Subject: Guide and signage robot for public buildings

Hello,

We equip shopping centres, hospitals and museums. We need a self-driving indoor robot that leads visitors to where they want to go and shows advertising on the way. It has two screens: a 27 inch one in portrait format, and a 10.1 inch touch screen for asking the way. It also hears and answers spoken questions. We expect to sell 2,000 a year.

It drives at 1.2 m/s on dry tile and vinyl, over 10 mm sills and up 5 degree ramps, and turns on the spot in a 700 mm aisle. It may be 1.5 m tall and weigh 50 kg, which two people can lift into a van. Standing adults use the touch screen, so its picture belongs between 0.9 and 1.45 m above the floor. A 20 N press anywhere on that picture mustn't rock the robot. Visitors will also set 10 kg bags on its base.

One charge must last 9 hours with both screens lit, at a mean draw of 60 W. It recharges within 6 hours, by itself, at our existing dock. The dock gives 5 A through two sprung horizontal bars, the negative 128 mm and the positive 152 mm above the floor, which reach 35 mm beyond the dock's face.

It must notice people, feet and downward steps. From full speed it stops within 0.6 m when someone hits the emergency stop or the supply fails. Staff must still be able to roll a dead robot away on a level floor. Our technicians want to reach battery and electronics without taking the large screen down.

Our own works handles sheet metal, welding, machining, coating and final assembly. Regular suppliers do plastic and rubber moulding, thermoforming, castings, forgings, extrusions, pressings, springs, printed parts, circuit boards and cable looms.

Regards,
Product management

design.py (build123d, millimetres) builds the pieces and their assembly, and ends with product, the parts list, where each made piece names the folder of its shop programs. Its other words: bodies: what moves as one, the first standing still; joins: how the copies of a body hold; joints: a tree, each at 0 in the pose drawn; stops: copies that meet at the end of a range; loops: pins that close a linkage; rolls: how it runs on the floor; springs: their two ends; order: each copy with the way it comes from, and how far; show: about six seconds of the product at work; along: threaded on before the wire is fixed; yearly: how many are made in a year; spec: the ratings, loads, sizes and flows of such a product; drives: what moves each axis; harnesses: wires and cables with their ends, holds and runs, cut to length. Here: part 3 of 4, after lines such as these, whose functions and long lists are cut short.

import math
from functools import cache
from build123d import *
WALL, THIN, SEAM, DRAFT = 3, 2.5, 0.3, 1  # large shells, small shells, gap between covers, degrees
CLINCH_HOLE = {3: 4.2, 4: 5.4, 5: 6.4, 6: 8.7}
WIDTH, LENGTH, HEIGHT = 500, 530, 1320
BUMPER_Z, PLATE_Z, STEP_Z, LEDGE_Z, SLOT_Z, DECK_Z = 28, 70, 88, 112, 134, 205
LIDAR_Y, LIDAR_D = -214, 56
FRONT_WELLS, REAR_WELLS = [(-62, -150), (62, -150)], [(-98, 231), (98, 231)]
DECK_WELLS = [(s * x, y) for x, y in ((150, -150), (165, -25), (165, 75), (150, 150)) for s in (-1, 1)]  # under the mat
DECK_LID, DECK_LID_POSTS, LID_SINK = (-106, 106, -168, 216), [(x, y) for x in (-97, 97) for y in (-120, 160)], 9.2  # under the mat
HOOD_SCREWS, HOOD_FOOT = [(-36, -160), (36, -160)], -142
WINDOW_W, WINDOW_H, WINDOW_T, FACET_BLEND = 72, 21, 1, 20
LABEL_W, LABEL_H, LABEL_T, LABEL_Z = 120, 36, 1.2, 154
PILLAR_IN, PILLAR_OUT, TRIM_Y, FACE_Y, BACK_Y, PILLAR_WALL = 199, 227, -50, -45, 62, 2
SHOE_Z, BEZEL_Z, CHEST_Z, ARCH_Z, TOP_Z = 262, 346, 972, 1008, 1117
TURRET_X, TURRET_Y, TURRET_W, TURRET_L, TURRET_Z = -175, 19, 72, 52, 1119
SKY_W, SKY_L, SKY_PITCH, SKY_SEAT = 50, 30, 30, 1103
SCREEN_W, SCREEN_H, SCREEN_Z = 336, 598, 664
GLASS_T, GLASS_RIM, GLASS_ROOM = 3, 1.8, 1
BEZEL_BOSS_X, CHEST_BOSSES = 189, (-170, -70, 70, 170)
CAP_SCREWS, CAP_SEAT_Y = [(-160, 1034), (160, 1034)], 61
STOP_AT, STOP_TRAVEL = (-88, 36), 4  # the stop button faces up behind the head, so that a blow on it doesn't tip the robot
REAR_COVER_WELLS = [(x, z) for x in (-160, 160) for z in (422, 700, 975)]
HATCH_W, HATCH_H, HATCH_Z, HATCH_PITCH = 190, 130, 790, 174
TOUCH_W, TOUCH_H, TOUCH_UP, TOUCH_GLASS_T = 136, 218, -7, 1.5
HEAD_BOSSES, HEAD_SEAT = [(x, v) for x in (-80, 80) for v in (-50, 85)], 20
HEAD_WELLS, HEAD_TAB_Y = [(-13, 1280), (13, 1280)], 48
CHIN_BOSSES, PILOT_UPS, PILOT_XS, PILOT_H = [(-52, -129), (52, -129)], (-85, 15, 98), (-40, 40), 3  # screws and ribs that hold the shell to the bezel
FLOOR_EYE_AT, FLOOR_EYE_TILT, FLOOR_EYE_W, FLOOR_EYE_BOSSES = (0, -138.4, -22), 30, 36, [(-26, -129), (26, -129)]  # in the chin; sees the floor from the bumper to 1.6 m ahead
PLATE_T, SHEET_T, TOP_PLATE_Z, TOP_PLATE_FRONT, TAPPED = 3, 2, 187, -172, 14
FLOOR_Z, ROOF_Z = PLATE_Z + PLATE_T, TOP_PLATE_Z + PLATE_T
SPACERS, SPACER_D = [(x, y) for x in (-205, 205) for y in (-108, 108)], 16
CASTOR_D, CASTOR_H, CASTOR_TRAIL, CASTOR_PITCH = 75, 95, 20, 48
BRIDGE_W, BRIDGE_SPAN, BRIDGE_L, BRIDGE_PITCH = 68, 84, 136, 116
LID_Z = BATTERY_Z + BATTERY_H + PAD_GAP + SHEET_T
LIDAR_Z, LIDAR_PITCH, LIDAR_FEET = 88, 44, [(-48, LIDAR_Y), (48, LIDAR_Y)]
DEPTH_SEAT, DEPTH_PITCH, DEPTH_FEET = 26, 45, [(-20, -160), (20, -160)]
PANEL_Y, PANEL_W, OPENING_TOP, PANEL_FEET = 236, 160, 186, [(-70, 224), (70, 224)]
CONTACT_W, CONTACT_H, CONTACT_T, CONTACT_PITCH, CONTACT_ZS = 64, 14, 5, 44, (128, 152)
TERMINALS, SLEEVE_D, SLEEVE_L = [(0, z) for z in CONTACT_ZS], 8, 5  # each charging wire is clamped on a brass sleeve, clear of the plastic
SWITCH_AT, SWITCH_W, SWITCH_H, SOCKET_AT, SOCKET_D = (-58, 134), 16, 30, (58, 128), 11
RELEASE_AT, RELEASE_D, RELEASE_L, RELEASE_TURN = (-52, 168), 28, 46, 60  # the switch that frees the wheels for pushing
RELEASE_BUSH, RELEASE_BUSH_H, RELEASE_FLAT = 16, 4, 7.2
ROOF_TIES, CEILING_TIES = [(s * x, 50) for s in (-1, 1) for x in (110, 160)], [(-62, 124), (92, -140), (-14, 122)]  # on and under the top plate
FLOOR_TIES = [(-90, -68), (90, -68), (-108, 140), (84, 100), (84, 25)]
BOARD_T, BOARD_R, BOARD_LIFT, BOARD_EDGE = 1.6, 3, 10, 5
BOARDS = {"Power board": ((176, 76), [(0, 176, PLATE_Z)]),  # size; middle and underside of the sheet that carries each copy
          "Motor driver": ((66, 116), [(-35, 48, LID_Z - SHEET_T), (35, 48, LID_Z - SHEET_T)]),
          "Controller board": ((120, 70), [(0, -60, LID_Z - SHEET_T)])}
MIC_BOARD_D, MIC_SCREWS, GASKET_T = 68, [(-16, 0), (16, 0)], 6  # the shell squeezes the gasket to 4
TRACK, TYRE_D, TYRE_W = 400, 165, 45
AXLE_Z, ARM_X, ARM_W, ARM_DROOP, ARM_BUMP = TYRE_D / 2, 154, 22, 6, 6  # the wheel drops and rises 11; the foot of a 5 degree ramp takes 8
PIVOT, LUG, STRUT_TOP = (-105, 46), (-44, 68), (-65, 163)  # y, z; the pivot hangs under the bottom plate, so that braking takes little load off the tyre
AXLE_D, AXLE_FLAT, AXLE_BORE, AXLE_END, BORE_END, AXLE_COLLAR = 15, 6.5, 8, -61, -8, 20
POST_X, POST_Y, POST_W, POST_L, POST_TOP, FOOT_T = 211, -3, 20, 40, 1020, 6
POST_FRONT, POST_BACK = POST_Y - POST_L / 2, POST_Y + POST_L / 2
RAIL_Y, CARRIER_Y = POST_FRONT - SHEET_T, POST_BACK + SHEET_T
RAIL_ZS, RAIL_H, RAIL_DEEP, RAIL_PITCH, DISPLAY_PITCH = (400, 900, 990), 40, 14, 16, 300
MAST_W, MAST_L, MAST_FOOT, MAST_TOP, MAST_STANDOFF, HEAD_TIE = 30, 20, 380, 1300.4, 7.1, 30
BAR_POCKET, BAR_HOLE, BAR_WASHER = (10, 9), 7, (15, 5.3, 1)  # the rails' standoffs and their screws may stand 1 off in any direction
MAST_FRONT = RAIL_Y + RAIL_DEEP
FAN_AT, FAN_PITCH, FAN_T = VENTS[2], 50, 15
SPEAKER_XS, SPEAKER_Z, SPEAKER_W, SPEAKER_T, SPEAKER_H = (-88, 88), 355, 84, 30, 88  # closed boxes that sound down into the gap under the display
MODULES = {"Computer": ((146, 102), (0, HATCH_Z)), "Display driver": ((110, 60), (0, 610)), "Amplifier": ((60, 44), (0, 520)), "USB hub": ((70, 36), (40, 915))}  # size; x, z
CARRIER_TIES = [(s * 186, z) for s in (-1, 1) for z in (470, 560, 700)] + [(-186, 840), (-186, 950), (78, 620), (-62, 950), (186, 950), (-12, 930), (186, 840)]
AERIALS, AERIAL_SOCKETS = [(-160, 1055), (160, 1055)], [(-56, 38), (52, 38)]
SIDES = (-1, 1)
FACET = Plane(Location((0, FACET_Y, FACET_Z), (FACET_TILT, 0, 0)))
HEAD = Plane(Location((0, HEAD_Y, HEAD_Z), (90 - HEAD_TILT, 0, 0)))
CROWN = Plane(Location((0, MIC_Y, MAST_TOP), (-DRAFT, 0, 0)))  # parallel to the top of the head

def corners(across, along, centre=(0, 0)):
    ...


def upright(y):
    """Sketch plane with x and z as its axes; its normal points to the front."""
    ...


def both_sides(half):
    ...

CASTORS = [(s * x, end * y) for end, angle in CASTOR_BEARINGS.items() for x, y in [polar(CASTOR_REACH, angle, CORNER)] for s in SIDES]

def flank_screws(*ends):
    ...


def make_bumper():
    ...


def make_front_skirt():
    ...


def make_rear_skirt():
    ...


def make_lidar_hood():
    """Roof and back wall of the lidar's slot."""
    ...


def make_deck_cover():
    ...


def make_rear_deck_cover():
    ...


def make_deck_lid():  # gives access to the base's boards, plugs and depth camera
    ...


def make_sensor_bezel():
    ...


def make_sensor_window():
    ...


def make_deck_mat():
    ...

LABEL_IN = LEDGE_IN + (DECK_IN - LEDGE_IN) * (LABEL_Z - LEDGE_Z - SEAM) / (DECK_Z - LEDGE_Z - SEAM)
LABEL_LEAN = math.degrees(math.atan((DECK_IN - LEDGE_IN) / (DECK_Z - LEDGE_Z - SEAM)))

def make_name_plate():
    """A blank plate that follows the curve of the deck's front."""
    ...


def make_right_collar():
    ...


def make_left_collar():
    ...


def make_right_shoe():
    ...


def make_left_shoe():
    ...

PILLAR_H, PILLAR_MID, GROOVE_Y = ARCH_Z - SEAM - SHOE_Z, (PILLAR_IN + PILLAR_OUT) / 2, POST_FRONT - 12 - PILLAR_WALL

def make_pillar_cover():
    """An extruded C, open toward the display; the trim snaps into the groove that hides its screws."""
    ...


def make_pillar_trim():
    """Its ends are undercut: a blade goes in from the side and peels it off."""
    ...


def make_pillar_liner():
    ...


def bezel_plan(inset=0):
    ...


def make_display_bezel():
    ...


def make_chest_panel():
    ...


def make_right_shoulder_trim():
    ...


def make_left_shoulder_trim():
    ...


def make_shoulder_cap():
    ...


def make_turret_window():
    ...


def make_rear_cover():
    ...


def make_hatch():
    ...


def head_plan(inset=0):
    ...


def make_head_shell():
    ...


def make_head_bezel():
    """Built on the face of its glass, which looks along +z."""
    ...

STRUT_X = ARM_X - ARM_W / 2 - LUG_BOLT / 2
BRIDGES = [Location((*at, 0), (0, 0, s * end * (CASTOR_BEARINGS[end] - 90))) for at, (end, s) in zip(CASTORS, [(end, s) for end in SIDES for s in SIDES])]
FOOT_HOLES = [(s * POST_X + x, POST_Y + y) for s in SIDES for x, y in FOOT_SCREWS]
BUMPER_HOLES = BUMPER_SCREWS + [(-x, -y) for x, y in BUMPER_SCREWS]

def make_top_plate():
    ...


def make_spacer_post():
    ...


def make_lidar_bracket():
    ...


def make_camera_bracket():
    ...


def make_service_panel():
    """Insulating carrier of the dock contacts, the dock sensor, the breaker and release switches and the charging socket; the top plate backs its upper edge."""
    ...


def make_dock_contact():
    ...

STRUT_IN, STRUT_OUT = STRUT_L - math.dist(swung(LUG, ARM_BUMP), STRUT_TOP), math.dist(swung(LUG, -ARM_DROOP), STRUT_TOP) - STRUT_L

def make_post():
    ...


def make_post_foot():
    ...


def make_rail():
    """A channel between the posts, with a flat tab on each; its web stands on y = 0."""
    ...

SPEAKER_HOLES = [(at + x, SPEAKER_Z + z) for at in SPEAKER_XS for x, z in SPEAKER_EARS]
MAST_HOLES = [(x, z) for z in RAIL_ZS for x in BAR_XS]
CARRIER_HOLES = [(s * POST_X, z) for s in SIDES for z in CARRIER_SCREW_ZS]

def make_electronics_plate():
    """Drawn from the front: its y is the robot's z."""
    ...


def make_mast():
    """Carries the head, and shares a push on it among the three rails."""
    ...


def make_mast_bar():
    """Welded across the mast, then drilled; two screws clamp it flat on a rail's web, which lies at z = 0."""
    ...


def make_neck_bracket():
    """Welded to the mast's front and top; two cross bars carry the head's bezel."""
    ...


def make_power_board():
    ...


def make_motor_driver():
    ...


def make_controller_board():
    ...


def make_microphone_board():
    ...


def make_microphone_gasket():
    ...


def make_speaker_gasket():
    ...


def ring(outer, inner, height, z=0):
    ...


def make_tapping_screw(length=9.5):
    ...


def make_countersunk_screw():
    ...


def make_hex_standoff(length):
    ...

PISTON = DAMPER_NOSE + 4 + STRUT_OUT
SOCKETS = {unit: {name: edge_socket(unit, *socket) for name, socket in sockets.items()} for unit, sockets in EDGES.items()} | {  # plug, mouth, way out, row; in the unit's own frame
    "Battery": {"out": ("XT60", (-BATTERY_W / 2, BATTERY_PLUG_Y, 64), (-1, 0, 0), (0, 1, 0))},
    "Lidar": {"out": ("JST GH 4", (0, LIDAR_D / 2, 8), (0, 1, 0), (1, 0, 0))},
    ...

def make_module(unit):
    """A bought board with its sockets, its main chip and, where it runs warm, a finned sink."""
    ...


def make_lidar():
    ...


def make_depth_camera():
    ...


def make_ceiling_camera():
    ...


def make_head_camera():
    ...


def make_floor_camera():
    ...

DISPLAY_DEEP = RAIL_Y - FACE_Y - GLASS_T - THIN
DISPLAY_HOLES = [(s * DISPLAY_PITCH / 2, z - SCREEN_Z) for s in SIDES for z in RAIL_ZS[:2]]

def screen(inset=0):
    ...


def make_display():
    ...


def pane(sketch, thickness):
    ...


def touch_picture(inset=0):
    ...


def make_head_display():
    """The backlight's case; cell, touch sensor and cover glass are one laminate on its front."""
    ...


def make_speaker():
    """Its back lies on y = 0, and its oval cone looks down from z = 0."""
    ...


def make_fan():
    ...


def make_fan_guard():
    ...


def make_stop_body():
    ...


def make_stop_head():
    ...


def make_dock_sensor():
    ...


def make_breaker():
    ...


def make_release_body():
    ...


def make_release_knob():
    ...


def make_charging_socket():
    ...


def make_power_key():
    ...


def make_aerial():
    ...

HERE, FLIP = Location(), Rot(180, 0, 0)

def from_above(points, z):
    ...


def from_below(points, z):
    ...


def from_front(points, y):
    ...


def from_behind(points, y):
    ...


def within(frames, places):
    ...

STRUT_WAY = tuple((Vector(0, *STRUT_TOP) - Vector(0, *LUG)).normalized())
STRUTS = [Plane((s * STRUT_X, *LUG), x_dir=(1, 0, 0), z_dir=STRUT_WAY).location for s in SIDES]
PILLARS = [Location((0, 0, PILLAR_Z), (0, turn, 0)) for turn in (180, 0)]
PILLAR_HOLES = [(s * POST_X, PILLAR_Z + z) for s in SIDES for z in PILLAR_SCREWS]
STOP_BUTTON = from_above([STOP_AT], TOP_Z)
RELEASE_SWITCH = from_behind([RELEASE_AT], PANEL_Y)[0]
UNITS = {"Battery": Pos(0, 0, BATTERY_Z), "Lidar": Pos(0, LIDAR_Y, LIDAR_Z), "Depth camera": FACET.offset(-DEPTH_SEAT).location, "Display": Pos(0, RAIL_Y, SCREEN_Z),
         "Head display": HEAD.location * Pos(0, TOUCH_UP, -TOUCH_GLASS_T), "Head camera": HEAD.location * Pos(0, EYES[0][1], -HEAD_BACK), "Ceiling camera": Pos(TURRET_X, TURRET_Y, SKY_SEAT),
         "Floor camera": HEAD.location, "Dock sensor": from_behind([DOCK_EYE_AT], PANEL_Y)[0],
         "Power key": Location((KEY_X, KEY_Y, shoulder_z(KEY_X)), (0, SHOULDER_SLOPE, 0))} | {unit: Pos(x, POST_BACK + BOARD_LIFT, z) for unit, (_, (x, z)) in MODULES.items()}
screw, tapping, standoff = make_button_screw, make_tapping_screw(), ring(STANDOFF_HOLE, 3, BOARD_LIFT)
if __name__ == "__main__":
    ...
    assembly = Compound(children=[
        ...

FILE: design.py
        *within([Pos(x, y, z + BOARD_LIFT) for x, y, z in BOARDS["Power board"][1]], [make_power_board()]),  # Power board
        *within([Pos(x, y, z + BOARD_LIFT) for x, y, z in BOARDS["Motor driver"][1]], [make_motor_driver()]),  # Motor driver
        *within([Pos(x, y, z + BOARD_LIFT) for x, y, z in BOARDS["Controller board"][1]], [make_controller_board()]),  # Controller board
        HERE * make_lidar_bracket(),  # Lidar bracket-1
        UNITS["Lidar"] * make_lidar(),  # Lidar-1
        *within(from_below(corners(LIDAR_PITCH, LIDAR_PITCH, (0, LIDAR_Y)), LIDAR_Z - SHEET_T), [screw(3, 8)]),  # Lidar screw
        *within(from_below(LIDAR_FEET, PLATE_Z - SHEET_T) + from_above(PANEL_FEET, FLOOR_Z + WALL + 0.03) + from_above(DEPTH_FEET, ROOF_Z), [screw(4, 8)]),  # Bracket screw
        HERE * make_service_panel(),  # Service panel-1
        *within(from_behind([(0, z) for z in CONTACT_ZS], PANEL_Y), [make_dock_contact()]),  # Dock contact
        *within(from_front([(s * CONTACT_PITCH / 2, z) for z in CONTACT_ZS for s in SIDES], PANEL_Y - WALL), [screw(4, 8)]),  # Contact screw
        *within(from_front(TERMINALS, PANEL_Y), [ring(SLEEVE_D, 4.3, SLEEVE_L)]),  # Terminal sleeve
        *within(from_front(TERMINALS, PANEL_Y - SLEEVE_L), [screw(4, 10)]),  # Terminal screw
        UNITS["Dock sensor"] * make_dock_sensor(),  # Dock sensor-1
        from_behind([SWITCH_AT], PANEL_Y)[0] * make_breaker(),  # Breaker switch-1
        RELEASE_SWITCH * make_release_body(),  # Release switch body-1
        RELEASE_SWITCH * make_release_knob(),  # Release switch knob-1
        RELEASE_SWITCH * ring(22, RELEASE_BUSH, 3.5),  # Release switch ring-1
        from_behind([SOCKET_AT], PANEL_Y)[0] * make_charging_socket(),  # Charging socket-1
        from_front([SOCKET_AT], PANEL_Y - WALL)[0] * ring(15, SOCKET_D, 2.5),  # Socket ring-1
        *within([Rot(0, 0, turn) for turn in (0, 180)], [make_bumper()]),  # Bumper
        *within(from_below(BUMPER_HOLES, PLATE_Z - WALL), [screw(4, 8)]),  # Bumper screw
        HERE * make_front_skirt(),  # Front skirt-1
        HERE * make_rear_skirt(),  # Rear skirt-1
        *within(from_above(FRONT_WELLS + REAR_WELLS, FLOOR_Z + THIN), [screw(4, 8)]),  # Skirt screw
        *within(from_below(flank_screws(*SIDES), PLATE_Z - WALL), [make_tapping_screw(13)]),  # Flank screw
        HERE * make_lidar_hood(),  # Lidar hood-1
        *within(from_above(HOOD_SCREWS, LEDGE_Z + THIN), [tapping]),  # Hood screw
        *within(from_above(SPACERS, (FLOOR_Z + TOP_PLATE_Z) / 2), [make_spacer_post()]),  # Spacer post
        *within(from_below(SPACERS, PLATE_Z) + from_above(SPACERS, ROOF_Z), [screw(6, 12)]),  # Spacer screw
        Pos(0, 0, TOP_PLATE_Z) * make_top_plate(),  # Top plate-1
        HERE * make_camera_bracket(),  # Camera bracket-1
        UNITS["Depth camera"] * make_depth_camera(),  # Depth camera-1
        *within(within([UNITS["Depth camera"]], from_below(both_sides([(DEPTH_PITCH / 2, 0)]), -SHEET_T)), [screw(3, 6)]),  # Camera screw
        *within([Pos(s * POST_X, POST_Y, ROOF_Z) for s in SIDES], [make_post_foot()]),  # Post foot
        *within([Pos(s * POST_X, POST_Y, 0) for s in SIDES], [make_post()]),  # Post
        *within(from_below(FOOT_HOLES, TOP_PLATE_Z), [screw(6, 10)]),  # Foot screw
        HERE * make_deck_cover(),  # Deck cover-1
        HERE * make_rear_deck_cover(),  # Rear deck cover-1
        *within(from_above(DECK_WELLS, ROOF_Z + THIN), [screw(4, 8)]),  # Deck screw
        *within(from_above(DECK_LID_POSTS, ROOF_Z), [make_hex_standoff(12)]),  # Lid standoff
        Pos(0, 0, DECK_Z - PLATE_T) * make_deck_lid(),  # Deck lid-1
        *within(from_above(DECK_LID_POSTS, DECK_Z - 0.12), [make_countersunk_screw()]),  # Deck lid screw
        Pos(0, 0, DECK_Z) * make_deck_mat(),  # Deck mat-1
        HERE * make_sensor_bezel(),  # Sensor bezel-1
        FACET.offset(-WINDOW_T).location * make_sensor_window(),  # Sensor window-1
        Location((0, LABEL_IN - LENGTH / 2, LABEL_Z), (90 - LABEL_LEAN, 0, 0)) * make_name_plate(),  # Name plate-1
        HERE * make_left_collar(),  # Left collar-1
        HERE * make_right_collar(),  # Right collar-1
        HERE * make_left_shoe(),  # Left shoe-1
        HERE * make_right_shoe(),  # Right shoe-1
        *within([Pos(0, RAIL_Y, z) for z in RAIL_ZS], [make_rail()]),  # Rail
        *within(from_front([p for z in RAIL_ZS for p in corners(2 * POST_X, RAIL_PITCH, (0, z))], RAIL_Y), [screw(5, 12)]),  # Rail screw
        UNITS["Display"] * make_display(),  # Display case-1
        from_front([(0, SCREEN_Z)], RAIL_Y - DISPLAY_DEEP)[0] * pane(screen(-1), 2),  # Display screen-1
        *within(from_behind([(x, SCREEN_Z + z) for x, z in DISPLAY_HOLES], POST_FRONT), [screw(4, 8)]),  # Display screw
        HERE * make_display_bezel(),  # Display bezel-1
        upright(FACE_Y).location * pane(bezel_plan(GLASS_RIM + GLASS_ROOM), GLASS_T),  # Display glass-1
        *within(from_behind([(s * BEZEL_BOSS_X, z) for s in SIDES for z in RAIL_ZS[:2]], POST_FRONT), [tapping]),  # Bezel screw
        HERE * make_neck_bracket(),  # Neck bracket-1
        HERE * make_mast(),  # Mast-1
        *within(from_behind([(0, z) for z in RAIL_ZS], POST_FRONT), [make_mast_bar()]),  # Mast bar
        *within(from_behind(MAST_HOLES, RAIL_Y), [ring(MAST_STANDOFF, 5, 10)]),  # Mast standoff
        *within(from_behind(MAST_HOLES, MAST_FRONT), [ring(*BAR_WASHER)]),  # Mast washer
        *within(from_behind(MAST_HOLES, MAST_FRONT + BAR_WASHER[2]), [screw(5, 12)]),  # Mast screw
        HEAD.location * make_head_bezel(),  # Head bezel-1
        HEAD.location * pane(head_plan(GLASS_RIM + GLASS_ROOM), TOUCH_GLASS_T),  # Head glass-1
        UNITS["Head display"] * make_head_display(),  # Head display-1
        UNITS["Head display"] * pane(touch_picture(), 1.5),  # Head screen-1
        UNITS["Head camera"] * make_head_camera(),  # Head camera-1

        UNITS["Floor camera"] * make_floor_camera(),  # Floor camera-1
        *within(within([HEAD.location], from_below(FLOOR_EYE_BOSSES, -HEAD_SEAT - SHEET_T) + from_below(CHIN_BOSSES, -HEAD_SEAT - THIN)), [tapping]),  # Chin screw
        *within(within([HEAD.location], from_below(HEAD_BOSSES, -HEAD_SEAT - PLATE_T)), [tapping]),  # Head screw
        CROWN.offset(BOARD_LIFT).location * make_microphone_board(),  # Microphone board-1
        CROWN.offset(BOARD_LIFT + BOARD_T).location * make_microphone_gasket(),  # Microphone gasket-1
        HERE * make_head_shell(),  # Head shell-1
        *within(from_behind(HEAD_WELLS, HEAD_TAB_Y + THIN), [screw(3, 8)]),  # Shell screw
        HERE * make_chest_panel(),  # Chest panel-1
        *within(from_behind([(x, RAIL_ZS[2]) for x in CHEST_BOSSES], POST_FRONT), [tapping]),  # Chest screw
        HERE * make_left_shoulder_trim(),  # Left shoulder trim-1
        HERE * make_right_shoulder_trim(),  # Right shoulder trim-1
        *within(from_behind(AERIALS, FACE_Y + WALL), [make_aerial()]),  # Aerial
        upright(CARRIER_Y).location * make_electronics_plate(),  # Electronics plate-1
        *within(from_behind(CARRIER_HOLES, CARRIER_Y), [screw(5, 12)]),  # Plate screw
        UNITS["Computer"] * make_module("Computer"),  # Computer-1
        UNITS["Display driver"] * make_module("Display driver"),  # Display driver-1
        UNITS["Amplifier"] * make_module("Amplifier"),  # Amplifier-1
        UNITS["USB hub"] * make_module("USB hub"),  # USB hub-1
        *within(from_above([(x, CARRIER_Y) for x in SPEAKER_XS], SPEAKER_Z), [make_speaker()]),  # Loudspeaker
        *within(from_above([(x, CARRIER_Y + SPEAKER_T / 2) for x in SPEAKER_XS], SPEAKER_Z - GASKET_T), [make_speaker_gasket()]),  # Speaker gasket
        *within(from_behind(SPEAKER_HOLES, CARRIER_Y + SHEET_T), [screw(3, 6)]),  # Speaker screw
        from_behind([FAN_AT], CARRIER_Y)[0] * make_fan(),  # Fan-1
        from_behind([FAN_AT], CARRIER_Y + FAN_T)[0] * make_fan_guard(),  # Fan guard-1
        *within(from_behind(corners(FAN_PITCH, FAN_PITCH, FAN_AT), CARRIER_Y + FAN_T + 1), [screw(4, 20)]),  # Fan screw
        *within(from_front(PILLAR_HOLES, POST_FRONT), [make_hex_standoff(12)]),  # Pillar standoff
        *within([Plane.YZ.offset(s * (PILLAR_IN + PILLAR_WALL / 2) - PILLAR_WALL / 2).location * Pos(0, SHOE_Z) for s in SIDES], [make_pillar_liner()]),  # Pillar liner
        *within(PILLARS, [make_pillar_cover()]),  # Pillar cover
        *within(from_front(PILLAR_HOLES, GROOVE_Y), [screw(4, 8)]),  # Pillar screw
        *within(PILLARS, [make_pillar_trim()]),  # Pillar trim
        HERE * make_shoulder_cap(),  # Shoulder cap-1
        *within(from_behind(CAP_SCREWS, CARRIER_Y), [make_hex_standoff(40)]),  # Cap standoff
        *within(from_behind(CAP_SCREWS, CAP_SEAT_Y), [screw(4, 8)]),  # Cap screw
        Pos(TURRET_X, TURRET_Y, TURRET_Z - WINDOW_T) * make_turret_window(),  # Turret window-1
        UNITS["Ceiling camera"] * make_ceiling_camera(),  # Ceiling camera-1
        *within(within([UNITS["Ceiling camera"]], from_below(both_sides([(SKY_PITCH / 2, 0)]), -BOARD_T)), [tapping]),  # Turret screw
        UNITS["Power key"] * make_power_key(),  # Power key-1
        STOP_BUTTON[0] * make_stop_body(),  # Stop button body-1
        STOP_BUTTON[0] * make_stop_head(),  # Stop button head-1
        STOP_BUTTON[0] * ring(20, 16, -4, -THIN),  # Stop button ring-1
        HERE * make_rear_cover(),  # Rear cover-1
        *within(from_behind(REAR_COVER_WELLS, CARRIER_Y + THIN), [screw(4, 8)]),  # Rear screw
        from_front([(0, HATCH_Z)], BACK_Y)[0] * make_hatch(),  # Hatch-1
        *within(from_behind(both_sides([(HATCH_PITCH / 2, HATCH_Z)]), BACK_Y), [tapping]),  # Hatch screw
    ])


# ---------------------------------------------------------------- pieces, joins and order of assembly

def copies(piece, last, first=1):
    return [f"{piece}-{k}" for k in range(first, last + 1)]


def nuts(d, last, first=1):
    return copies(f"Clinch nut M{d}", last, first)


def made(material, finish, *names, **more):
    return {name: {"folder": name.lower().replace(" ", "_"), "material": material, "finish": finish, **more} for name in names}


def standard(size, *names):
    return {name: {"bought": size} for name in names}


def unit(name, material, finish, grams, *threads, **more):
    return {"bought": name, "material": material, "finish": finish, "grams": grams, **({"threads": sum(threads, [])} if threads else {}), **more}


def thread(male, d, pitch, starts, way):
    return [{"male": male, "d": d, "pitch": pitch, "from": list(p), "to": [a + b for a, b in zip(p, way)]} for p in starts]


DARK, GREY, SILVER, WHITE, BLACK, POWDER = "#4c5355 plastic", "#656b6c plastic", "#c6c6cb paint", "#f3f3f1 plastic", "#15151b plastic", "black paint"
MOTOR = "frameless outer-rotor hub motor kit 114 x 24, 24 V 150 W, 0.8 N m/A, with Hall sensors and 4096-count encoder"
CASTOR, DAMPER = "plate castor with ball-race swivel, 75 mm non-marking wheel, 20 trail, 95 high, 50 kg", "oil damper with spring seats, 90 Shore A bump rubber and rebound cushion, 104 between 10 mm eyes, 23 stroke"
STOP, DISPLAY = "one-piece emergency stop switch for a 16 mm hole, twist release, 2 NC, 5 A", "27 inch LCD panel 1080 x 1920 with LED backlight, 12 V 22 W"
SOCKET, TOUCH = "DC panel socket 5.5 x 2.5, M11, 30 V 8 A", "10.1 inch touch LCD panel 1200 x 1920, optically bonded to its cover glass 187 x 281 x 1.5, 3 W"
RELEASE = "miniature rotary cam switch 10 A, 2 positions 0-1, 6-pole, for a 16 mm hole, with leads"
PIECES = {
    **made("ABS", DARK, "Bumper", "Chest panel"),
    **made("ABS", GREY, "Front skirt", "Rear skirt", "Deck cover", "Rear deck cover", "Left shoulder trim", "Right shoulder trim", "Left shoe", "Right shoe"),
    **made("ABS", SILVER, "Sensor bezel", "Left collar", "Right collar"),
    **made("ABS", WHITE, "Shoulder cap", "Rear cover", "Hatch", "Name plate"),
    **made("ABS", BLACK, "Lidar hood", "Display bezel"),
    **made("ABS", GREY, "Pillar liner"),
    **made("ABS", "#9a9d9e plastic", "Pillar trim"),
    **made("PC-ABS", BLACK, "Head bezel"),
    **made("PC-ABS", "#e6e0cc plastic", "Head shell"),
    **made("PC-ABS V0", BLACK, "Service panel"),
    **made("acrylic", BLACK, "Sensor window"),  # smoked: it looks black and lets light through
    **made("acrylic", "clear", "Turret window"),
    **made("rubber EPDM", "#707076 rubber", "Deck mat"),
    **made("rubber NR", "#3a3a3c rubber", "Tyre"),
    **made("foam", "black foam", "Microphone gasket", "Speaker gasket", "Battery pad"),
    **made("mild steel S235", POWDER, "Bottom plate", "Top plate", "Post", "Post foot", "Mast", "Mast bar", "Neck bracket"),
    **made("mild steel S235", "zinc steel", "Battery tray", "Battery lid", "Lidar bracket", "Camera bracket", "Clevis", "Axle clamp", "Rail", "Castor bridge"),
    **made("aluminium 5052-H32", "aluminium", "Deck lid", "Electronics plate"),
    **made("aluminium 6061-T6", "aluminium", "Suspension arm", "Spacer post"),
    **made("aluminium 6063-T6", "#f3f3f1 paint", "Pillar cover"),
    **made("aluminium A380", "aluminium", "Hub", "End cover"),
    **made("steel C45", "blackened steel", "Axle"),
    **made("stainless steel 303", "stainless steel", "Pivot pin"),
    **made("spring steel", "blackened steel", "Spring"),
    **made("brass C260", "nickel", "Dock contact"),
    **made("FR4", "green", "Power board", "Motor driver", "Controller board", "Microphone board"),
    # Screws in the wheels, suspension, castors and frame go in with medium thread locker
    **standard("ISO7380 M3x6", "Board screw", "Camera screw", "Speaker screw"),
    **standard("ISO7380 M3x8", "Lidar screw", "Shell screw"),
    **standard("ISO7380 M3x10", "End cover screw"),
    **standard("ISO7380 M4x8", "Bracket screw", "Contact screw", "Bumper screw", "Skirt screw", "Deck screw", "Display screw", "Pillar screw", "Cap screw", "Rear screw"),
    **standard("ISO7380 M4x10", "Terminal screw"),
    **standard("ISO7380 M4x20", "Fan screw"),
    **standard("ISO7380 M5x8", "Clevis screw", "Tray screw"),
    **standard("ISO7380 M5x12", "Rail screw", "Mast screw", "Plate screw"),
    **standard("ISO7380 M5x20", "Clamp screw"),
    **standard("ISO7380 M6x10", "Castor screw", "Bridge screw", "Foot screw"),
    **standard("ISO7380 M6x12", "Spacer screw"),
    **standard("TAPPING 2.9x9.5", "Hood screw", "Chin screw", "Bezel screw", "Head screw", "Chest screw", "Turret screw", "Hatch screw"),
    **standard("TAPPING 2.9x13", "Flank screw"),
    **standard("ISO10642 M4x10", "Deck lid screw"),
    **{f"Clinch nut M{d}": {"bought": f"CLINCH M{d}"} for d in CLINCH_HOLE},
    **{f"Rivet nut M{d}": unit(f"countersunk blind rivet nut M{d}", "steel", "zinc steel", grams, thread(False, d, pitch, [(0, 0, -3.5)], (0, 0, -d - 1.5))) for d, pitch, grams in ((4, 0.7, 1.2), (5, 0.8, 1.6))},
    **standard("STANDOFF M5x10", "Mast standoff"),
    "Mast washer": unit("large or penny washer ISO7093 M5, 15 x 1, zinc steel", "mild steel", "zinc steel", 1.21),
    **standard("STANDOFF M3x10", "Standoff"),
    **standard("DIN6799 8", "Pin clip"),
    **standard("BEARING 6002", "Bearing inner ring", "Bearing outer ring"),
    **{name: unit(f"hexagon standoff M4 x {length}, male and female", "steel", "zinc steel", grams, thread(True, 4, 0.7, [(0, 0, 0)], (0, 0, -8)), thread(False, 4, 0.7, [(0, 0, length)], (0, 0, -9)))
       for name, length, grams in (("Lid standoff", 12, 4), ("Pillar standoff", 12, 4), ("Cap standoff", 40, 13))},
    "Shoulder screw": unit("shoulder screw ISO 7379 10 x 30, M8", "steel", "blackened steel", 33, thread(True, 8, 1.25, [(0, 0, 0)], (0, 0, -13))),
    "Flanged bush": unit("flanged plain bush 10 x 12 x 10, flange 18, plastic", "filled pa6 with solid lubricant", "dark grey plastic", 0.7),
    "Parallel key": unit("parallel key DIN 6885 A 4 x 4 x 10", "steel", "steel", 1.1),
    "Castor plate": unit(CASTOR, "zinc steel", "zinc steel", 86),
    "Castor fork": unit(CASTOR, "zinc steel", "zinc steel", 115),
    "Castor wheel": unit(CASTOR, "rubber", "grey", 75),
    "Damper body": unit(DAMPER, "aluminium", "black paint", 45),
    "Rubber stop": unit(DAMPER, "rubber", "black rubber", 3.2),
    "Damper rod": unit(DAMPER, "steel", "chrome", 55),
    "Stator": unit(MOTOR, "electrical steel", "steel", 730),
    "Winding": unit(MOTOR, "copper", "copper", 300),
    "Hall board": unit(MOTOR, "FR4", "green plastic", 6),
    "Magnet ring": unit(MOTOR, "steel and NdFeB", "nickel", 365),
    "Encoder ring": unit("multipole encoder ring magnet 40 x 33 x 2", "hard ferrite", "black ferrite", 3),
    "Motor lead": unit("hub motor lead, 3 phases of thin-wall PTFE wire and a screened sensor cable in a braided sleeve", "PTFE", "black rubber", 4),  # the screen ends in the axle's bore, ahead of the bend
    "Battery": unit("lithium-ion battery pack 25.2 V 24 Ah with protection board, fuse and thermistor", "ABS", "#2a5db0 plastic", 4000),
    "Lidar": unit("2D lidar scanner, 12 m, 5 V 1.5 W", "PC", BLACK, 130, thread(False, 3, 0.5, [(*p, 0) for p in corners(LIDAR_PITCH, LIDAR_PITCH)], (0, 0, 8))),
    "Depth camera": unit("colour and depth camera, USB, 5 V 2 W", "aluminium", "dark grey paint", 70, thread(False, 3, 0.5, [(s * DEPTH_PITCH / 2, 0, 0) for s in SIDES], (0, 0, 6))),
    "Ceiling camera": unit("infrared positioning camera module, USB, 5 V 1 W", "FR4", BLACK, 12),
    "Head camera": unit("camera bar with light sensor, USB, 5 V 1 W", "FR4", "#303848 plastic", 7),
    "Floor camera": unit("time-of-flight depth camera module with angled mounting ears, 70 x 60 degrees, USB, 5 V 1.5 W", "PC", BLACK, 12),
    "Dock sensor": unit("snap-in infrared dock receiver and range finder, 5 V 0.2 W", "PC", BLACK, 7),
    "Terminal sleeve": unit("round spacer M4 x 5, bore 4.3, outside 8, nickel-plated brass", "brass", "nickel", 1.5),
    "Display case": unit(DISPLAY, "zinc steel", "zinc steel", 2500, thread(False, 4, 0.7, [(x, 0, z) for x, z in DISPLAY_HOLES], (0, -8, 0))),
    "Display screen": unit(DISPLAY, "glass", "#93b4cf paint", 900),
    "Display glass": unit("toughened cover glass 392 x 620 x 3, on foam tape", "glass", "clear", 1830),
    "Head display": unit(TOUCH, "PC", BLACK, 90),
    "Head screen": unit(TOUCH, "glass", "#9aaedb paint", 105),
    "Head glass": unit(TOUCH, "glass", "clear", 195),
    "Computer": unit("eight-core Android computer board with heat sink, wireless LAN and 4G modem, 12 V 12 W", "FR4", "green plastic", 210),
    "Display driver": unit("eDP to LVDS display driver board, 12 V 2 W", "FR4", "green plastic", 50),
    "Amplifier": unit("class D amplifier board, 2 channels, 12 V 3 W mean", "FR4", "green plastic", 20),
    "USB hub": unit("USB hub board, 5 V 0.3 W", "FR4", "green plastic", 14),
    "Loudspeaker": unit("closed-box loudspeaker 84 x 30 x 88 with leads, 4 ohm, 10 W", "ABS", "black plastic", 150),
    "Fan": unit("axial fan 60 x 60 x 15, 12 V 1.6 W", "pbt, glass-filled", "black plastic", 41),
    "Fan guard": unit("pressed finger guard 60 x 60", "steel", "zinc steel", 15),
    "Aerial": unit("adhesive patch antenna with coax lead", "FR4", "black plastic", 2),
    "Power key": unit("adhesive membrane power key 72 x 48 with socket", "PC", "#cfd5d8 plastic", 7),
    "Stop button body": unit(STOP, "pa6", "yellow plastic", 10, thread(True, 16, 1, [(0, 0, -0.5)], (0, 0, -9))),
    "Stop button head": unit(STOP, "pa6", "red plastic", 6),
    "Stop button ring": unit(STOP, "pa6", "grey plastic", 1.5, thread(False, 16, 1, [(0, 0, -THIN)], (0, 0, -4))),
    "Breaker switch": unit("snap-in rocker switch with thermal circuit breaker, 32 V 15 A", "pa6", "black plastic", 18),
    "Release switch body": unit(RELEASE, "pa6", "black plastic", 42, thread(True, RELEASE_BUSH, 1, [(0, 0, 0)], (0, 0, RELEASE_BUSH_H))),
    "Release switch knob": unit(RELEASE, "pa6", "grey plastic", 3.5),
    "Release switch ring": unit(RELEASE, "pa6", "black plastic", 0.7, thread(False, RELEASE_BUSH, 1, [(0, 0, 0)], (0, 0, 3.5))),
    "Charging socket": unit(SOCKET, "brass", "nickel", 9, thread(True, SOCKET_D, 0.75, [(0, 0, 0)], (0, 0, -10))),
    "Socket ring": unit(SOCKET, "brass", "nickel", 1.7, thread(False, SOCKET_D, 0.75, [(0, 0, 0)], (0, 0, 2.5))),
}

X, Y, Z, LEFT, FRONT, BELOW = [1, 0, 0], [0, 1, 0], [0, 0, 1], [-1, 0, 0], [0, -1, 0], [0, 0, -1]
HANDS = [("left", 1, -1), ("right", 2, 1)]  # name, copy, side
BODIES, JOINTS, JOINS = {"chassis": ["Bottom plate-1"], "stop button": ["Stop button head-1"], "wheel release": ["Release switch knob-1"]}, [], []


def hinge(name, on_body, at, axis, **more):
    return {"name": name, "type": "hinge", "on": on_body, "moves": name, "at": list(at), "axis": axis, **more}


def joined(how, host, guests):
    return [[guest, host, how] for guest in guests]


for hand, k, s in HANDS:
    BODIES |= {f"{hand} arm": [f"{name}-{k}" for name in ("Suspension arm", "Axle", "Parallel key", "Stator", "Winding", "Hall board", "Motor lead", "Axle clamp", "Shoulder screw", "Flanged bush")]
               + [f"Flanged bush-{k + 2}"] + copies("Clamp screw", 2 * k, 2 * k - 1) + copies("Bearing inner ring", 2 * k, 2 * k - 1),
               f"{hand} wheel": [f"{name}-{k}" for name in ("Hub", "End cover", "Tyre", "Magnet ring", "Encoder ring")] + copies("Bearing outer ring", 2 * k, 2 * k - 1) + copies("End cover screw", 6 * k, 6 * k - 5),
               f"{hand} damper": [f"Damper body-{k}"], f"{hand} damper rod": [f"Damper rod-{k}", f"Spring-{k}", f"Rubber stop-{k}"]}
    # The spring presses the wheel on the floor, which sets the arm: up over a sill, down into a dip. The damper follows the arm.
    JOINTS += [hinge(f"{hand} arm", "chassis", (s * ARM_X, *PIVOT), X, range=[-ARM_DROOP, ARM_BUMP], holds_by="load"), hinge(f"{hand} wheel", f"{hand} arm", (s * TRACK / 2, 0, AXLE_Z), X),
               hinge(f"{hand} damper", "chassis", (s * STRUT_X, *STRUT_TOP), X, range=[-2, 2]),
               {"name": f"{hand} damper rod", "type": "slide", "on": f"{hand} damper", "moves": f"{hand} damper rod", "at": list((STRUTS[k - 1] * Pos(0, 0, PISTON)).position), "axis": list(STRUT_WAY), "range": [-round(STRUT_OUT, 2), round(STRUT_IN, 2)]}]
    JOINS += joined("glue", f"Axle-{k}", [f"Stator-{k}"] + copies("Bearing inner ring", 2 * k, 2 * k - 1))  # retaining compound; the key takes the torque
    JOINS += joined("solder", f"Stator-{k}", [f"Motor lead-{k}"])  # its cores go on to the winding and the Hall board
    JOINS += joined("glue", f"Hub-{k}", [f"Tyre-{k}", f"Magnet ring-{k}"]) + joined("press", f"Hub-{k}", [f"Bearing outer ring-{2 * k}"])
    JOINS += joined("glue", f"End cover-{k}", [f"Encoder ring-{k}"]) + joined("press", f"End cover-{k}", [f"Bearing outer ring-{2 * k - 1}"])
    JOINS += joined("press", f"Suspension arm-{k}", [f"Flanged bush-{k}", f"Flanged bush-{k + 2}"])
    JOINS += joined("crimp", f"Post-{k}", copies("Rivet nut M5", 9 * k, 9 * k - 8) + copies("Rivet nut M4", 3 * k, 3 * k - 2))  # upset behind the wall
    JOINS += [[f"Post-{k}", f"Post foot-{k}", "weld"], [f"Pillar liner-{k}", f"Post-{k}", "glue"], [f"Pillar trim-{k}", f"Pillar cover-{k}", "snap"]]
    JOINS += [[f"{hand.title()} collar-1", f"{hand.title()} shoe-1", "glue"]]  # solvent cement
for k, (x, y) in enumerate(CASTORS, 1):
    BODIES |= {f"castor swivel {k}": [f"Castor fork-{k}"], f"castor wheel {k}": [f"Castor wheel-{k}"]}
    JOINTS += [hinge(f"castor swivel {k}", "chassis", (x, y, CASTOR_H - 8), Z), hinge(f"castor wheel {k}", f"castor swivel {k}", (x, y + CASTOR_TRAIL, CASTOR_D / 2), X)]
JOINTS += [{"name": "stop button", "type": "slide", "on": "chassis", "moves": "stop button", "at": [*STOP_AT, TOP_Z + STOP_TRAVEL], "axis": BELOW, "range": [0, STOP_TRAVEL]}]
JOINTS += [hinge("wheel release", "chassis", RELEASE_SWITCH.position, FRONT, range=[0, RELEASE_TURN])]
# Clinch nuts and standoffs are held by the sheet that flows into their knurl and groove; drawn size on size
JOINS += joined("press", "Bottom plate-1", nuts(5, 8) + nuts(4, 16) + copies("Standoff", 4)) + joined("press", "Top plate-1", nuts(4, 28, 17))
JOINS += joined("press", "Camera bracket-1", nuts(4, 30, 29)) + joined("press", "Electronics plate-1", nuts(4, 42, 31) + nuts(3, 8)) + joined("press", "Neck bracket-1", nuts(3, 10, 9))
JOINS += [join for k in (1, 2, 3, 4) for join in joined("press", f"Clevis-{k}", nuts(5, 8 + 2 * k, 7 + 2 * k)) + joined("press", f"Castor bridge-{k}", nuts(6, 6 * k, 6 * k - 5))]
JOINS += [join for k in (1, 2, 3) for join in joined("press", f"Rail-{k}", copies("Mast standoff", 2 * k, 2 * k - 1))] + joined("weld", "Mast-1", copies("Mast bar", 3))
JOINS += joined("press", "Battery lid-1", copies("Standoff", 16, 5)) + joined("press", "Electronics plate-1", copies("Standoff", 32, 17)) + joined("press", "Neck bracket-1", copies("Standoff", 34, 33))
JOINS += [["Neck bracket-1", "Mast-1", "weld"], ["Deck mat-1", "Deck cover-1", "rests"], ["Deck mat-1", "Deck lid-1", "rests"]]  # the collars keep the mat in place
# Liners, panes, screens, name plate, aerials, key and foam are stuck on with adhesive tape, whose thickness isn't drawn
JOINS += joined("snap", "Service panel-1", ["Breaker switch-1", "Dock sensor-1"])
JOINS += joined("glue", "Deck cover-1", ["Sensor bezel-1", "Name plate-1"]) + joined("glue", "Sensor bezel-1", ["Sensor window-1"])
JOINS += joined("glue", "Display case-1", ["Display screen-1"]) + joined("glue", "Display bezel-1", ["Display glass-1"]) + joined("glue", "Head bezel-1", ["Head glass-1", "Head camera-1"])
JOINS += joined("glue", "Head screen-1", ["Head glass-1", "Head display-1"])  # laminated by the panel's maker
JOINS += joined("glue", "Chest panel-1", ["Left shoulder trim-1", "Right shoulder trim-1"] + copies("Aerial", 2)) + joined("glue", "Shoulder cap-1", ["Turret window-1", "Power key-1"])
JOINS += joined("glue", "Microphone board-1", ["Microphone gasket-1"]) + joined("glue", "Battery lid-1", ["Battery pad-1"]) + [[f"Speaker gasket-{k}", f"Loudspeaker-{k}", "glue"] for k in (1, 2)]


def put(what, way=None, travel=30, **more):
    return {"put": [what] if isinstance(what, str) else what, **({"from": list(way), "travel": travel} if way else {}), **more}


def group(name, *steps):
    return {"group": name, "steps": list(steps)}


def clevis(k):
    return group(f"clevis {k}", put(f"Clevis-{k}"), put(nuts(5, 8 + 2 * k, 7 + 2 * k), BELOW, 40))


def castor(k):
    """The fork is swivelled aside for each screw."""
    return [group(f"castor {k}", put(f"Castor bridge-{k}"), put(nuts(6, 6 * k, 6 * k - 5), Z, 40), put([f"Castor {part}-{k}" for part in ("plate", "fork", "wheel")], BELOW, 40),
                  *[put(copies("Castor screw", 4 * k, 4 * k - 3)[n::2], path=[[0, 0, -14], list(Plane(BRIDGES[k - 1]).y_dir * s * BRIDGE_W)]) for n, s in enumerate(SIDES)]),
            put(f"@castor {k}", path=[[0, 0, 2], [0, -CASTOR_TRAIL, 0], [0, 0, 100]]), put(copies("Bridge screw", 2 * k, 2 * k - 1), BELOW)]


def post(hand, k, _):
    front, back = copies("Rivet nut M5", 9 * k - 3, 9 * k - 8) + copies("Rivet nut M4", 3 * k, 3 * k - 2), copies("Rivet nut M5", 9 * k, 9 * k - 2)
    return group(f"{hand} post", put(f"Post foot-{k}"), put(f"Post-{k}", Z), put(front, FRONT, 40), put(back, Y, 40))


def running_gear(hand, k, s):
    out, inward, bearing = [s, 0, 0], [-s, 0, 0], lambda n: [f"Bearing inner ring-{n}", f"Bearing outer ring-{n}"]
    return [group(f"{hand} stator", put(f"Axle-{k}"), put(f"Parallel key-{k}", BELOW), put([f"Stator-{k}", f"Winding-{k}", f"Hall board-{k}"], out, 50), put(f"Motor lead-{k}", in_place="threaded")),
            group(f"{hand} cover", put(f"End cover-{k}"), put(bearing(2 * k - 1), out), put(f"Encoder ring-{k}", out)),
            group(f"{hand} motor", put(f"Hub-{k}"), put(f"Tyre-{k}", out, 60), put(bearing(2 * k), inward, 60), put(f"Magnet ring-{k}", inward, 50), put(f"@{hand} stator", inward, 60),
                  put(f"@{hand} cover", inward, 60), put(copies("End cover screw", 6 * k, 6 * k - 5), inward)),
            group(f"{hand} strut", put([f"Damper body-{k}", f"Damper rod-{k}", f"Rubber stop-{k}"]), put(f"Spring-{k}", [-v for v in STRUT_WAY], 90)),  # the rod's eye and seat unscrew to take the spring
            group(f"{hand} gear", put(f"Suspension arm-{k}"), put(f"Flanged bush-{k}", out), put(f"Flanged bush-{k + 2}", inward), put(f"@{hand} motor", BELOW, 130), put(f"Axle clamp-{k}", BELOW, 90),
                  put(copies("Clamp screw", 2 * k, 2 * k - 1), BELOW, 90), put(f"@{hand} strut", inward, 40), put(f"Shoulder screw-{k}", inward, 50)),
            put(f"@{hand} gear", BELOW, 190), put(f"Pivot pin-{k}", inward, 40), put(f"Pin clip-{k}", FRONT)]


FACING, HEAD_FACING = FACET.z_dir, HEAD.z_dir
ORDER = [
    put("Bottom plate-1"), put(nuts(5, 4) + nuts(4, 10), Z), put(copies("Standoff", 4) + nuts(5, 8, 5) + nuts(4, 16, 11), BELOW),
    *[step for k in (1, 2, 3, 4) for step in castor(k)],
    *[clevis(k) for k in (1, 2, 3, 4)], put("@clevis 1", BELOW, 80), put("@clevis 2", BELOW, 80), put(copies("Clevis screw", 4), Z),
    *[step for hand in HANDS for step in running_gear(*hand)],
    put(copies("Spacer post", 4), Z), put(copies("Spacer screw", 4), BELOW),
    group("lid", put("Battery lid-1"), put(copies("Standoff", 16, 5), BELOW, 60), put("Battery pad-1", BELOW, 60)), put("@lid", Z, 120), put(copies("Tray screw", 8, 5), Z, 60),
    group("pack", put("Battery tray-1"), put("Battery-1", Z, 50)), put("@pack", BELOW, 120), put(copies("Tray screw", 4), BELOW, 80),
    put(["Power board-1", "Controller board-1"] + copies("Motor driver", 2), Z, 120), put(copies("Board screw", 16), Z),
    group("scanner", put("Lidar bracket-1"), put("Lidar-1", Z), put(copies("Lidar screw", 4), BELOW)), put("@scanner", BELOW, 140), put(copies("Bracket screw", 2), BELOW, 80),
    group("service", put("Service panel-1"), put(copies("Dock contact", 2), Y), put(copies("Contact screw", 4) + copies("Terminal sleeve", 2), FRONT), put(copies("Terminal screw", 2), FRONT),
          put(["Breaker switch-1", "Dock sensor-1"], Y, 45), put("Charging socket-1", Y), put("Socket ring-1", FRONT),
          put("Release switch body-1", FRONT), put("Release switch ring-1", Y), put("Release switch knob-1", Y)),
    put("@service", Z, 120), put(copies("Bracket screw", 4, 3), Z, 110),
    put(copies("Bumper", 2), BELOW, 80), put(copies("Bumper screw", 8), BELOW, 60),
    group("camera", put("Camera bracket-1"), put(nuts(4, 30, 29), BELOW), put("Depth camera-1", FACING), put(copies("Camera screw", 2), -FACING)),
    *[post(*hand) for hand in HANDS],
    group("roof", put("Top plate-1"), put(nuts(4, 28, 17), BELOW), put("@clevis 3", BELOW), put("@clevis 4", BELOW), put(copies("Clevis screw", 8, 5), Z), put("@camera", BELOW, 40), put(copies("Bracket screw", 6, 5), Z),
          put("@left post", Z), put("@right post", Z), put(copies("Foot screw", 8), BELOW)),
    put("@roof", Z, 60), put(copies("Spacer screw", 8, 5), Z), put("Pivot pin-3", X, 40), put("Pivot pin-4", LEFT, 40), put(copies("Pin clip", 4, 3), FRONT),
    group("skirt", put("Front skirt-1"), put("Lidar hood-1", Z), put(copies("Hood screw", 2), Z)), put("@skirt", path=[[0, 0, 24], [0, -280, 0]]), put("Rear skirt-1", path=[[0, 0, 5], [0, 280, 0]]),
    put(copies("Skirt screw", 4), Z, 70), put(copies("Flank screw", 8), BELOW, 60), put(copies("Lid standoff", 4), Z),
    group("deck", put("Deck cover-1"), put("Sensor bezel-1", FACING), put("Sensor window-1", FACING), put("Name plate-1", FRONT)),
    put("@deck", FRONT, 280), put("Rear deck cover-1", Y, 280), put(copies("Deck screw", 8), Z),
    *[step for hand, _, _ in HANDS for step in (group(f"{hand} shoe", put(f"{hand.title()} shoe-1"), put(f"{hand.title()} collar-1", Z, 70)), put(f"@{hand} shoe", Z, 830))],
    put("Deck lid-1", Z), put(copies("Deck lid screw", 4), Z), put("Deck mat-1", Z, 830),
    *[step for k in (1, 2, 3) for step in (group(f"rail {k}", put(f"Rail-{k}"), put(copies("Mast standoff", 2 * k, 2 * k - 1), FRONT)), put(f"@rail {k}", FRONT))],
    put(copies("Rail screw", 12), FRONT), put(copies("Pillar standoff", 6), FRONT),
    put(["Display case-1", "Display screen-1"], FRONT), put(copies("Display screw", 4), Y), put("Display bezel-1", FRONT), put(copies("Bezel screw", 4), Y), put("Display glass-1", FRONT),
    group("face", put("Head bezel-1"), put(["Head camera-1", "Floor camera-1"], -HEAD_FACING, 45), put(copies("Chin screw", 2), -HEAD_FACING), put(["Head glass-1", "Head screen-1", "Head display-1"], HEAD_FACING)),
    group("head", put("Neck bracket-1"), put(copies("Standoff", 34, 33), -CROWN.z_dir), put(nuts(3, 10, 9), FRONT), put("Mast-1", BELOW, 280), put(copies("Mast bar", 3), FRONT),
          put("@face", HEAD_FACING, 60), put(copies("Head screw", 4), -HEAD_FACING),
          put("Microphone board-1", CROWN.z_dir), put(copies("Board screw", 34, 33), CROWN.z_dir), put("Microphone gasket-1", CROWN.z_dir)),
    put("@head", Y, 120), put(copies("Mast washer", 6), Y, 40), put(copies("Mast screw", 6), Y, 40),
    group("chest", put("Chest panel-1"), put(["Left shoulder trim-1", "Right shoulder trim-1"], FRONT), put(copies("Aerial", 2), Y)), put("@chest", FRONT, 90), put(copies("Chest screw", 4), Y),
    group("electronics", put("Electronics plate-1"), put(copies("Standoff", 32, 17) + nuts(4, 42, 31) + nuts(3, 8), FRONT), put([f"{name}-1" for name in MODULES] + ["Fan-1"], Y), put(copies("Board screw", 32, 17), Y),
          put(copies("Loudspeaker", 2) + ["Fan guard-1"], Y, 50), put(copies("Speaker screw", 8) + copies("Fan screw", 4) + copies("Cap standoff", 2), Y), put(copies("Speaker gasket", 2), BELOW)),
    put("@electronics", Y, 100), put(copies("Plate screw", 6), Y),
    put("Head shell-1", Y, 160), put(copies("Chin screw", 4, 3), -HEAD_FACING, 40), put(copies("Shell screw", 2), Y),
    *[step for _, k, s in HANDS for step in (put(f"Pillar liner-{k}", Y, 120), put(f"Pillar cover-{k}", [s, 0, 0], 50))], put(copies("Pillar screw", 6), FRONT), put(copies("Pillar trim", 2), FRONT),
    group("stop", put(["Stop button body-1", "Stop button head-1"])),  # its pigtail is soldered, sleeved and tested on the bench; the plug passes the cap's hole and the ring
    group("shoulders", put("Shoulder cap-1"), put(["Turret window-1", "Power key-1"], Z), put("Ceiling camera-1", BELOW, 120), put(copies("Turret screw", 2), BELOW, 120),
          put("@stop", Z, 45), put("Stop button ring-1", BELOW, 120)),
    put("@shoulders", Y, 130), put(copies("Cap screw", 2), Y),
    put("Rear cover-1", Y, 110), put(copies("Rear screw", 6), Y, 60), put("Hatch-1", Y), put(copies("Hatch screw", 2), Y),
]

# ---------------------------------------------------------------- wiring
# Rails
#   BAT         25.2 V, 15 A: battery, through the breaker switch, to the power board; charged with 5 A through the dock contacts or the socket, each behind its own diode and fuse
#   VM_L, VM_R  25.2 V, 4.4 A (10 A peak) each: from BAT through a 10 A fuse and a soft-start switch to a motor driver; the controller reads both back
#   SYS         25.2 V, 3.5 A, fuse 5 A: from BAT to the four converters, through a switch that the power key turns on and the controller holds; switched off, the robot draws under 1 mA and still charges
#   +12V        2 A, fuse 3 A: computer, which feeds the fan, the head display and 5 V for its USB ports
#   +12V_LCD    2 A, fuse 3 A: display driver and 27 inch panel
#   +12V_AMP    1.9 A at full volume, fuse 3 A: amplifier
#   LOOP        25.2 V, 0.07 A, fuse 0.5 A: from SYS through the stop button and the controller's ARM switch, as ARMED, and through the release switch to the relays' coils
#   +5V         0.5 A, fuse 1 A: controller board, lidar and dock sensor; the controller board makes +3V3 for itself and the wheels' sensors
# Drivers and inputs
#   hub motors: motor driver J2, their Hall sensors and encoders: controller J4 and J5, each line pulled up, filtered and clamped (motor cables, screened); lidar: controller J6 (lidar lead); dock sensor: power board J7, on to the controller
#   stop button (stop pigtail, supply riser): one contact is read by the controller and the computer, behind a resistor and a blocking diode; the other feeds ARMED, which holds the VM switches on and the drivers' relays in.
#     When it opens, or the supply fails, the relays take the motors off their bridges and short them within 20 ms: the wheels brake, and creep at 0.1 m/s on a 5 degree ramp.
#     The controller does not arm while a charger's cord is in; an inlet counts as live above 20 V.
#   release switch: motor driver J4 (release loom). For each wheel, two poles lie in the relays' short and a third feeds their coils. Turned to PUSH, on level floors only, it frees
#     the wheels without any power; then, or with its loom unplugged, the relays stay out and the motors can't be driven.
#   depth camera: computer, power key: controller J7 (data riser); head camera, floor camera and microphones: USB hub (head loom)
#   ceiling camera, fan and aerials: computer; loudspeakers: amplifier (their own leads)

def header(board, ref, **more):
    return {"board": board, "ref": ref, "keyed": "a label with the socket's number", **more}


def terminal(copy, by, at, out, **more):
    return {"on": copy, "by": by, "at": list(at), "out": list(out), **more}


def socket(name, which="out", **more):
    plug, at, out, row = SOCKETS[name][which]
    frame = Plane(UNITS[name])
    out, row = (frame.from_local_coords(way) - frame.origin for way in (out, row))
    return terminal("Display case-1" if name == "Display" else f"{name}-1", plug, frame.from_local_coords(at), out, row=list(row), **more)


def tie(copy, at, along, **more):
    return {"tie": copy, "at": list(at), "along": list(along), **more}


def tape(copy, at, along):
    return {"by": "tape", "on": copy, "at": list(at), "along": along}


def fork(at, along):
    return {"at": list(at), "along": list(along)}


def plate_tie(k, bundle, **more):
    x, z = CARRIER_TIES[k]
    return tie("Electronics plate-1", (x, CARRIER_Y + bundle / 2, z), Z, **more)


def plate_tape(x, z, bundle, along=Z, **more):
    return tape("Electronics plate-1", (x, CARRIER_Y + bundle / 2, z), along) | more


def in_head(x, up, depth):
    return list(HEAD.from_local_coords((x, up, -depth)))


def colour(net, pin):
    return "black" if net == "GND" else "red" if net[0] == "+" or net[:2] == "VM" else ("violet", "white", "yellow", "green", "blue", "orange", "brown", "grey")[pin % 8]


def wires(nets, size, amps, a="a", b="b"):
    """Pin to pin; only supply wires, motor phases and loudspeaker leads carry the current."""
    return [[net, f"{a}.{pin}", f"{b}.{pin}", f"{size} {colour(net, pin)}", amps if amps > 1 or colour(net, pin) in ("red", "black") else 0.01] for pin, net in enumerate(nets.split(), 1)]


def sensor_nets(side):
    """A wheel's Hall and encoder lines; the last pin also takes the screen, which is open at the motor."""
    return " ".join(["+3V3", "GND", *(f"{line}_{side}" for line in ("HA", "HB", "HC", "A", "B")), "GND"])


def screened(nets, amps, a="a", b="b", skip=0):
    cores = [[net, str(pin + skip), str(pin), colour(net, pin), amps if colour(net, pin) in ("red", "black") else 0.01] for pin, net in enumerate(nets.split(), 1)]
    return {"kind": f"{len(cores)}x0.08 screened cable", "d": 3, "from": a, "to": b, "cores": cores}


def ready_made(kind, d, amps, a="a", b="b"):
    return {"kind": kind, "d": d, "from": a, "to": b, "amps": amps}


def lead(name, after, a, b, way, holds=None, cover=None, **conductors):
    """A harness with two ends."""
    run = {"via": ["a", *way, "b"]} | ({"cover": cover} if cover else {})
    return {"name": name, "after": after, "ends": {"a": a, "b": b}, "holds": holds or {}, "runs": [run], **conductors}


def riser_holds(k, s):
    """Over the top plate, up behind a post and along the edge of the electronics plate."""
    return ({f"roof {n}": tie("Top plate-1", (*ROOF_TIES[2 * k - 3 + n], ROOF_Z + 3), X) for n in (1, 2)} | {"ceiling": tie("Top plate-1", (*CEILING_TIES[k - 1], TOP_PLATE_Z - 3), Y)}
            | {f"post {n}": tape(f"Post-{k}", (s * POST_X, POST_BACK + 3, z), Z) for n, z in ((1, 280), (2, 365))} | {f"plate {n}": plate_tie(3 * k - 4 + n, 6, **UPRIGHT) for n in (1, 2, 3)})


def riser_way(s):
    return [[s * 78, 50, 195], "roof 1", 51, "roof 2", 140, [s * 200, 49, 197], [s * POST_X, 42, 225], "post 1", 86, "post 2", 112, [s * 204, 25, 400], "plate 1"]


POWER, CONTROLLER, BOARDS_IN, ROOF_ON, PLATE_ON, CAP_ON = "Power board-1", "Controller board-1", "Board screw-1", "Spacer screw-5", "Plate screw-1", "Cap screw-1"
USB, DOCK_EYE_NETS, CONTROL_NETS = "+5V DM DP GND", "+5V GND BEACON RANGE", "+5V GND STOP ARM ARMED VSENSE SENSE_L SENSE_R DOCK CORD KEY HOLD BEACON RANGE"
UPRIGHT = {"after": PLATE_ON}
HARNESSES = []
for hand, k, s in HANDS:
    side, driver, (x, z) = hand[0].upper(), f"Motor driver-{k}", AERIAL_SOCKETS[k - 1]
    HARNESSES += [
        {"name": f"Motor cable {hand}", "after": BOARDS_IN,
         "ends": {"motor": terminal(f"Motor lead-{k}", "lead", (s * (TRACK / 2 + AXLE_END - 1), 0, AXLE_Z), (-s, 0, 0)),
                  "phases": header(driver, "J2", fitted_in_place=True), "sensors": header(CONTROLLER, f"J{3 + k}", fitted_in_place=True)},
         "holds": {"floor": tie("Bottom plate-1", (*FLOOR_TIES[k - 1], FLOOR_Z + 2.8), Y), "fork": fork((s * 82, -106, 108), Z), "lid": tape("Battery lid-1", (s * 66, -35, LID_Z + 2.5), Y)},
         "runs": [{"via": ["motor", 105, [s * 102, -14, 84], "floor", 59, "fork"], "cover": "braid"},
                  {"via": ["fork", 88, [s * 73, -85, 126], "lid", 110, [s * 54, 2, 160], "phases"], "cover": "twisted"}, ["fork", 98, [s * 70, -87, 152], "sensors"]],
         "wires": wires("U V W", "AWG18 PTFE", 4.4, "motor", "phases"),
         "cables": [screened(sensor_nets(side), 0.05, "motor", "sensors", 3) | {"kind": "8xAWG28 screened robot cable", "d": 2.8}]},
        lead(f"Driver supply {hand}", BOARDS_IN, header(POWER, f"J{2 + k}"), header(driver, "J1"), [135 + 10 * s, [22 * (s - 1), 124, 166]], wires=wires(f"GND VM_{side}>VM", "AWG16 silicone", 4.4)),
        lead(f"Driver signals {hand}", BOARDS_IN, header(CONTROLLER, f"J{1 + k}"), header(driver, "J3"), [60, [s * 35, -22, 152]],
             wires=wires(f"GND U_{side}>IN_U V_{side}>IN_V W_{side}>IN_W ENABLE IU_{side}>I_U IW_{side}>I_W ARMED", "AWG26", 0.1)),
        lead(f"Loudspeaker lead {hand}", PLATE_ON, terminal(f"Loudspeaker-{k}", "lead", (SPEAKER_XS[k - 1] - 32 * s, CARRIER_Y + 10, SPEAKER_Z + SPEAKER_H), Z), socket("Amplifier", hand, keyed="by the side it comes from"),
             [80], cover="twisted", wires=wires("OUT_P OUT_N", "AWG24", 1.5)),
        lead(f"Aerial lead {hand}", PLATE_ON, terminal(f"Aerial-{k}", "lead", (AERIALS[k - 1][0], FACE_Y + WALL + 3, AERIALS[0][1]), Y), terminal("Computer-1", "U.FL", (x, POST_BACK + BOARD_LIFT + BOARD_T + 1.2, HATCH_Z + z), Y, exit=Z),
             [140, [s * 130, 0, 1030], [s * 86, 20, 1012], "high", 92, "low", 80], {"high": plate_tape(s * 78, 990, 1.4), "low": plate_tape(s * 78, 900, 1.4)}, cables=[ready_made("coax", 1.13, 0.01)])]

STOP_TAGS = {str(pin): [x, y, TOP_Z - 34] for pin, (x, y) in enumerate(corners(8, 8, STOP_AT), 1)}
STOP_PLUG = {"by": "Micro-Fit 2x2", "at": [-92, 38, 992], "row": Z, "keyed": "polarised and latched, the only one of its kind", "after": CAP_ON}  # in the open back, under the cap's rim
RELEASE_NETS = "BRAKE_U ARMED V COIL BRAKE_W"
HARNESSES += [
    lead("Stop pigtail", "Stop button body-1", terminal("Stop button body-1", "solder", (*STOP_AT, TOP_Z - 34), BELOW, pins=STOP_TAGS), STOP_PLUG | {"out": X, "mates": "Supply riser.stop"}, [115, [-66, 40, 1012]], cover="braid",
         wires=[[net, f"a.{pin}", f"b.{pin}", f"AWG24 {shade}", amps] for pin, (net, shade, amps) in enumerate((("LOOP", "red", 0.07), ("RUN", "brown", 0.07), ("STOP", "yellow", 0.01), ("GND", "black", 0.01)), 1)]),
    {"name": "Release loom", "after": "Bracket screw-3",
     "ends": {"switch": terminal("Release switch body-1", "lead", (RELEASE_AT[0], PANEL_Y - WALL - RELEASE_L, RELEASE_AT[1]), FRONT), **{hand: header(f"Motor driver-{k}", "J4") for hand, k, _ in HANDS}},
     "holds": {"ceiling": tie("Top plate-1", (*CEILING_TIES[2], TOP_PLATE_Z - 3.2), Y, after=ROOF_ON), "fork": fork((-6, 88, 176), Y)},
     "runs": [{"via": ["switch", 85, "ceiling", 38, "fork"], "cover": "braid"}, *[["fork", 90, [s * 28, 50, 168], hand] for hand, _, s in HANDS]],
     "wires": [[f"{net}_{hand[0].upper()}>{net}", f"switch.{5 * k - 5 + pin}", f"{hand}.{pin}", f"{'AWG18' if pin % 2 else 'AWG22'} PTFE {colour(net, pin)}", 4.4 if pin % 2 else 0.04]
               for hand, k, _ in HANDS for pin, net in enumerate(RELEASE_NETS.split(), 1)]},
    {"name": "Battery cable", "after": "Bracket screw-3",
     "ends": {"battery": socket("Battery"), "board": header(POWER, "J1"), "switch": terminal("Breaker switch-1", "spade 6.3", (SWITCH_AT[0], PANEL_Y - 32, SWITCH_AT[1]), FRONT, row=Z, pitch=16)},
     "holds": {"floor": tie("Bottom plate-1", (*FLOOR_TIES[2], FLOOR_Z + 3.7), Y), "fork": fork((-92, 170, 136), (1, 0, 1))},
     "runs": [["battery", 80, [-104, 97, 92], "floor", 80, [-106, 156, 105], "fork"], ["fork", 40, "board"], ["fork", 60, [-66, 168, 146], "switch"]],
     "wires": [["GND", "battery.1", "board.1", "AWG14 silicone black", 12], ["PACK", "battery.2", "switch.2", "AWG14 silicone red", 12], ["BAT", "switch.1", "board.2", "AWG14 silicone red", 12]]},
    {"name": "Charging loom", "after": "Bracket screw-3",
     "ends": {"board": header(POWER, "J2"), "socket": terminal("Charging socket-1", "solder", (SOCKET_AT[0], PANEL_Y - 21, SOCKET_AT[1]), FRONT, row=X, pitch=6),
              **{pole: terminal(f"Terminal screw-{n}", "ring M4", (0, PANEL_Y - SLEEVE_L, z), (0.8, 0, 0.6), row=FRONT) for pole, n, z in zip(("minus", "plus"), (1, 2), CONTACT_ZS)}},
     "holds": {"fork": fork((-2, 200, 116), (1, 0, 1))},
     "runs": [["board", 21, "fork"], ["fork", 75, [27, 216, 142], "minus"], ["fork", 95, [27, 214, 165], "plus"], ["fork", 85, [40, 190, 130], "socket"]],
     "wires": [[net, f"board.{pin}", end, f"AWG18 silicone {shade}", 5] for pin, (net, shade, end) in enumerate((("CHG_DOCK", "red", "plus.1"), ("GND", "black", "minus.1"), ("CHG_CORD", "orange", "socket.1"), ("GND", "black", "socket.2")), 1)]},
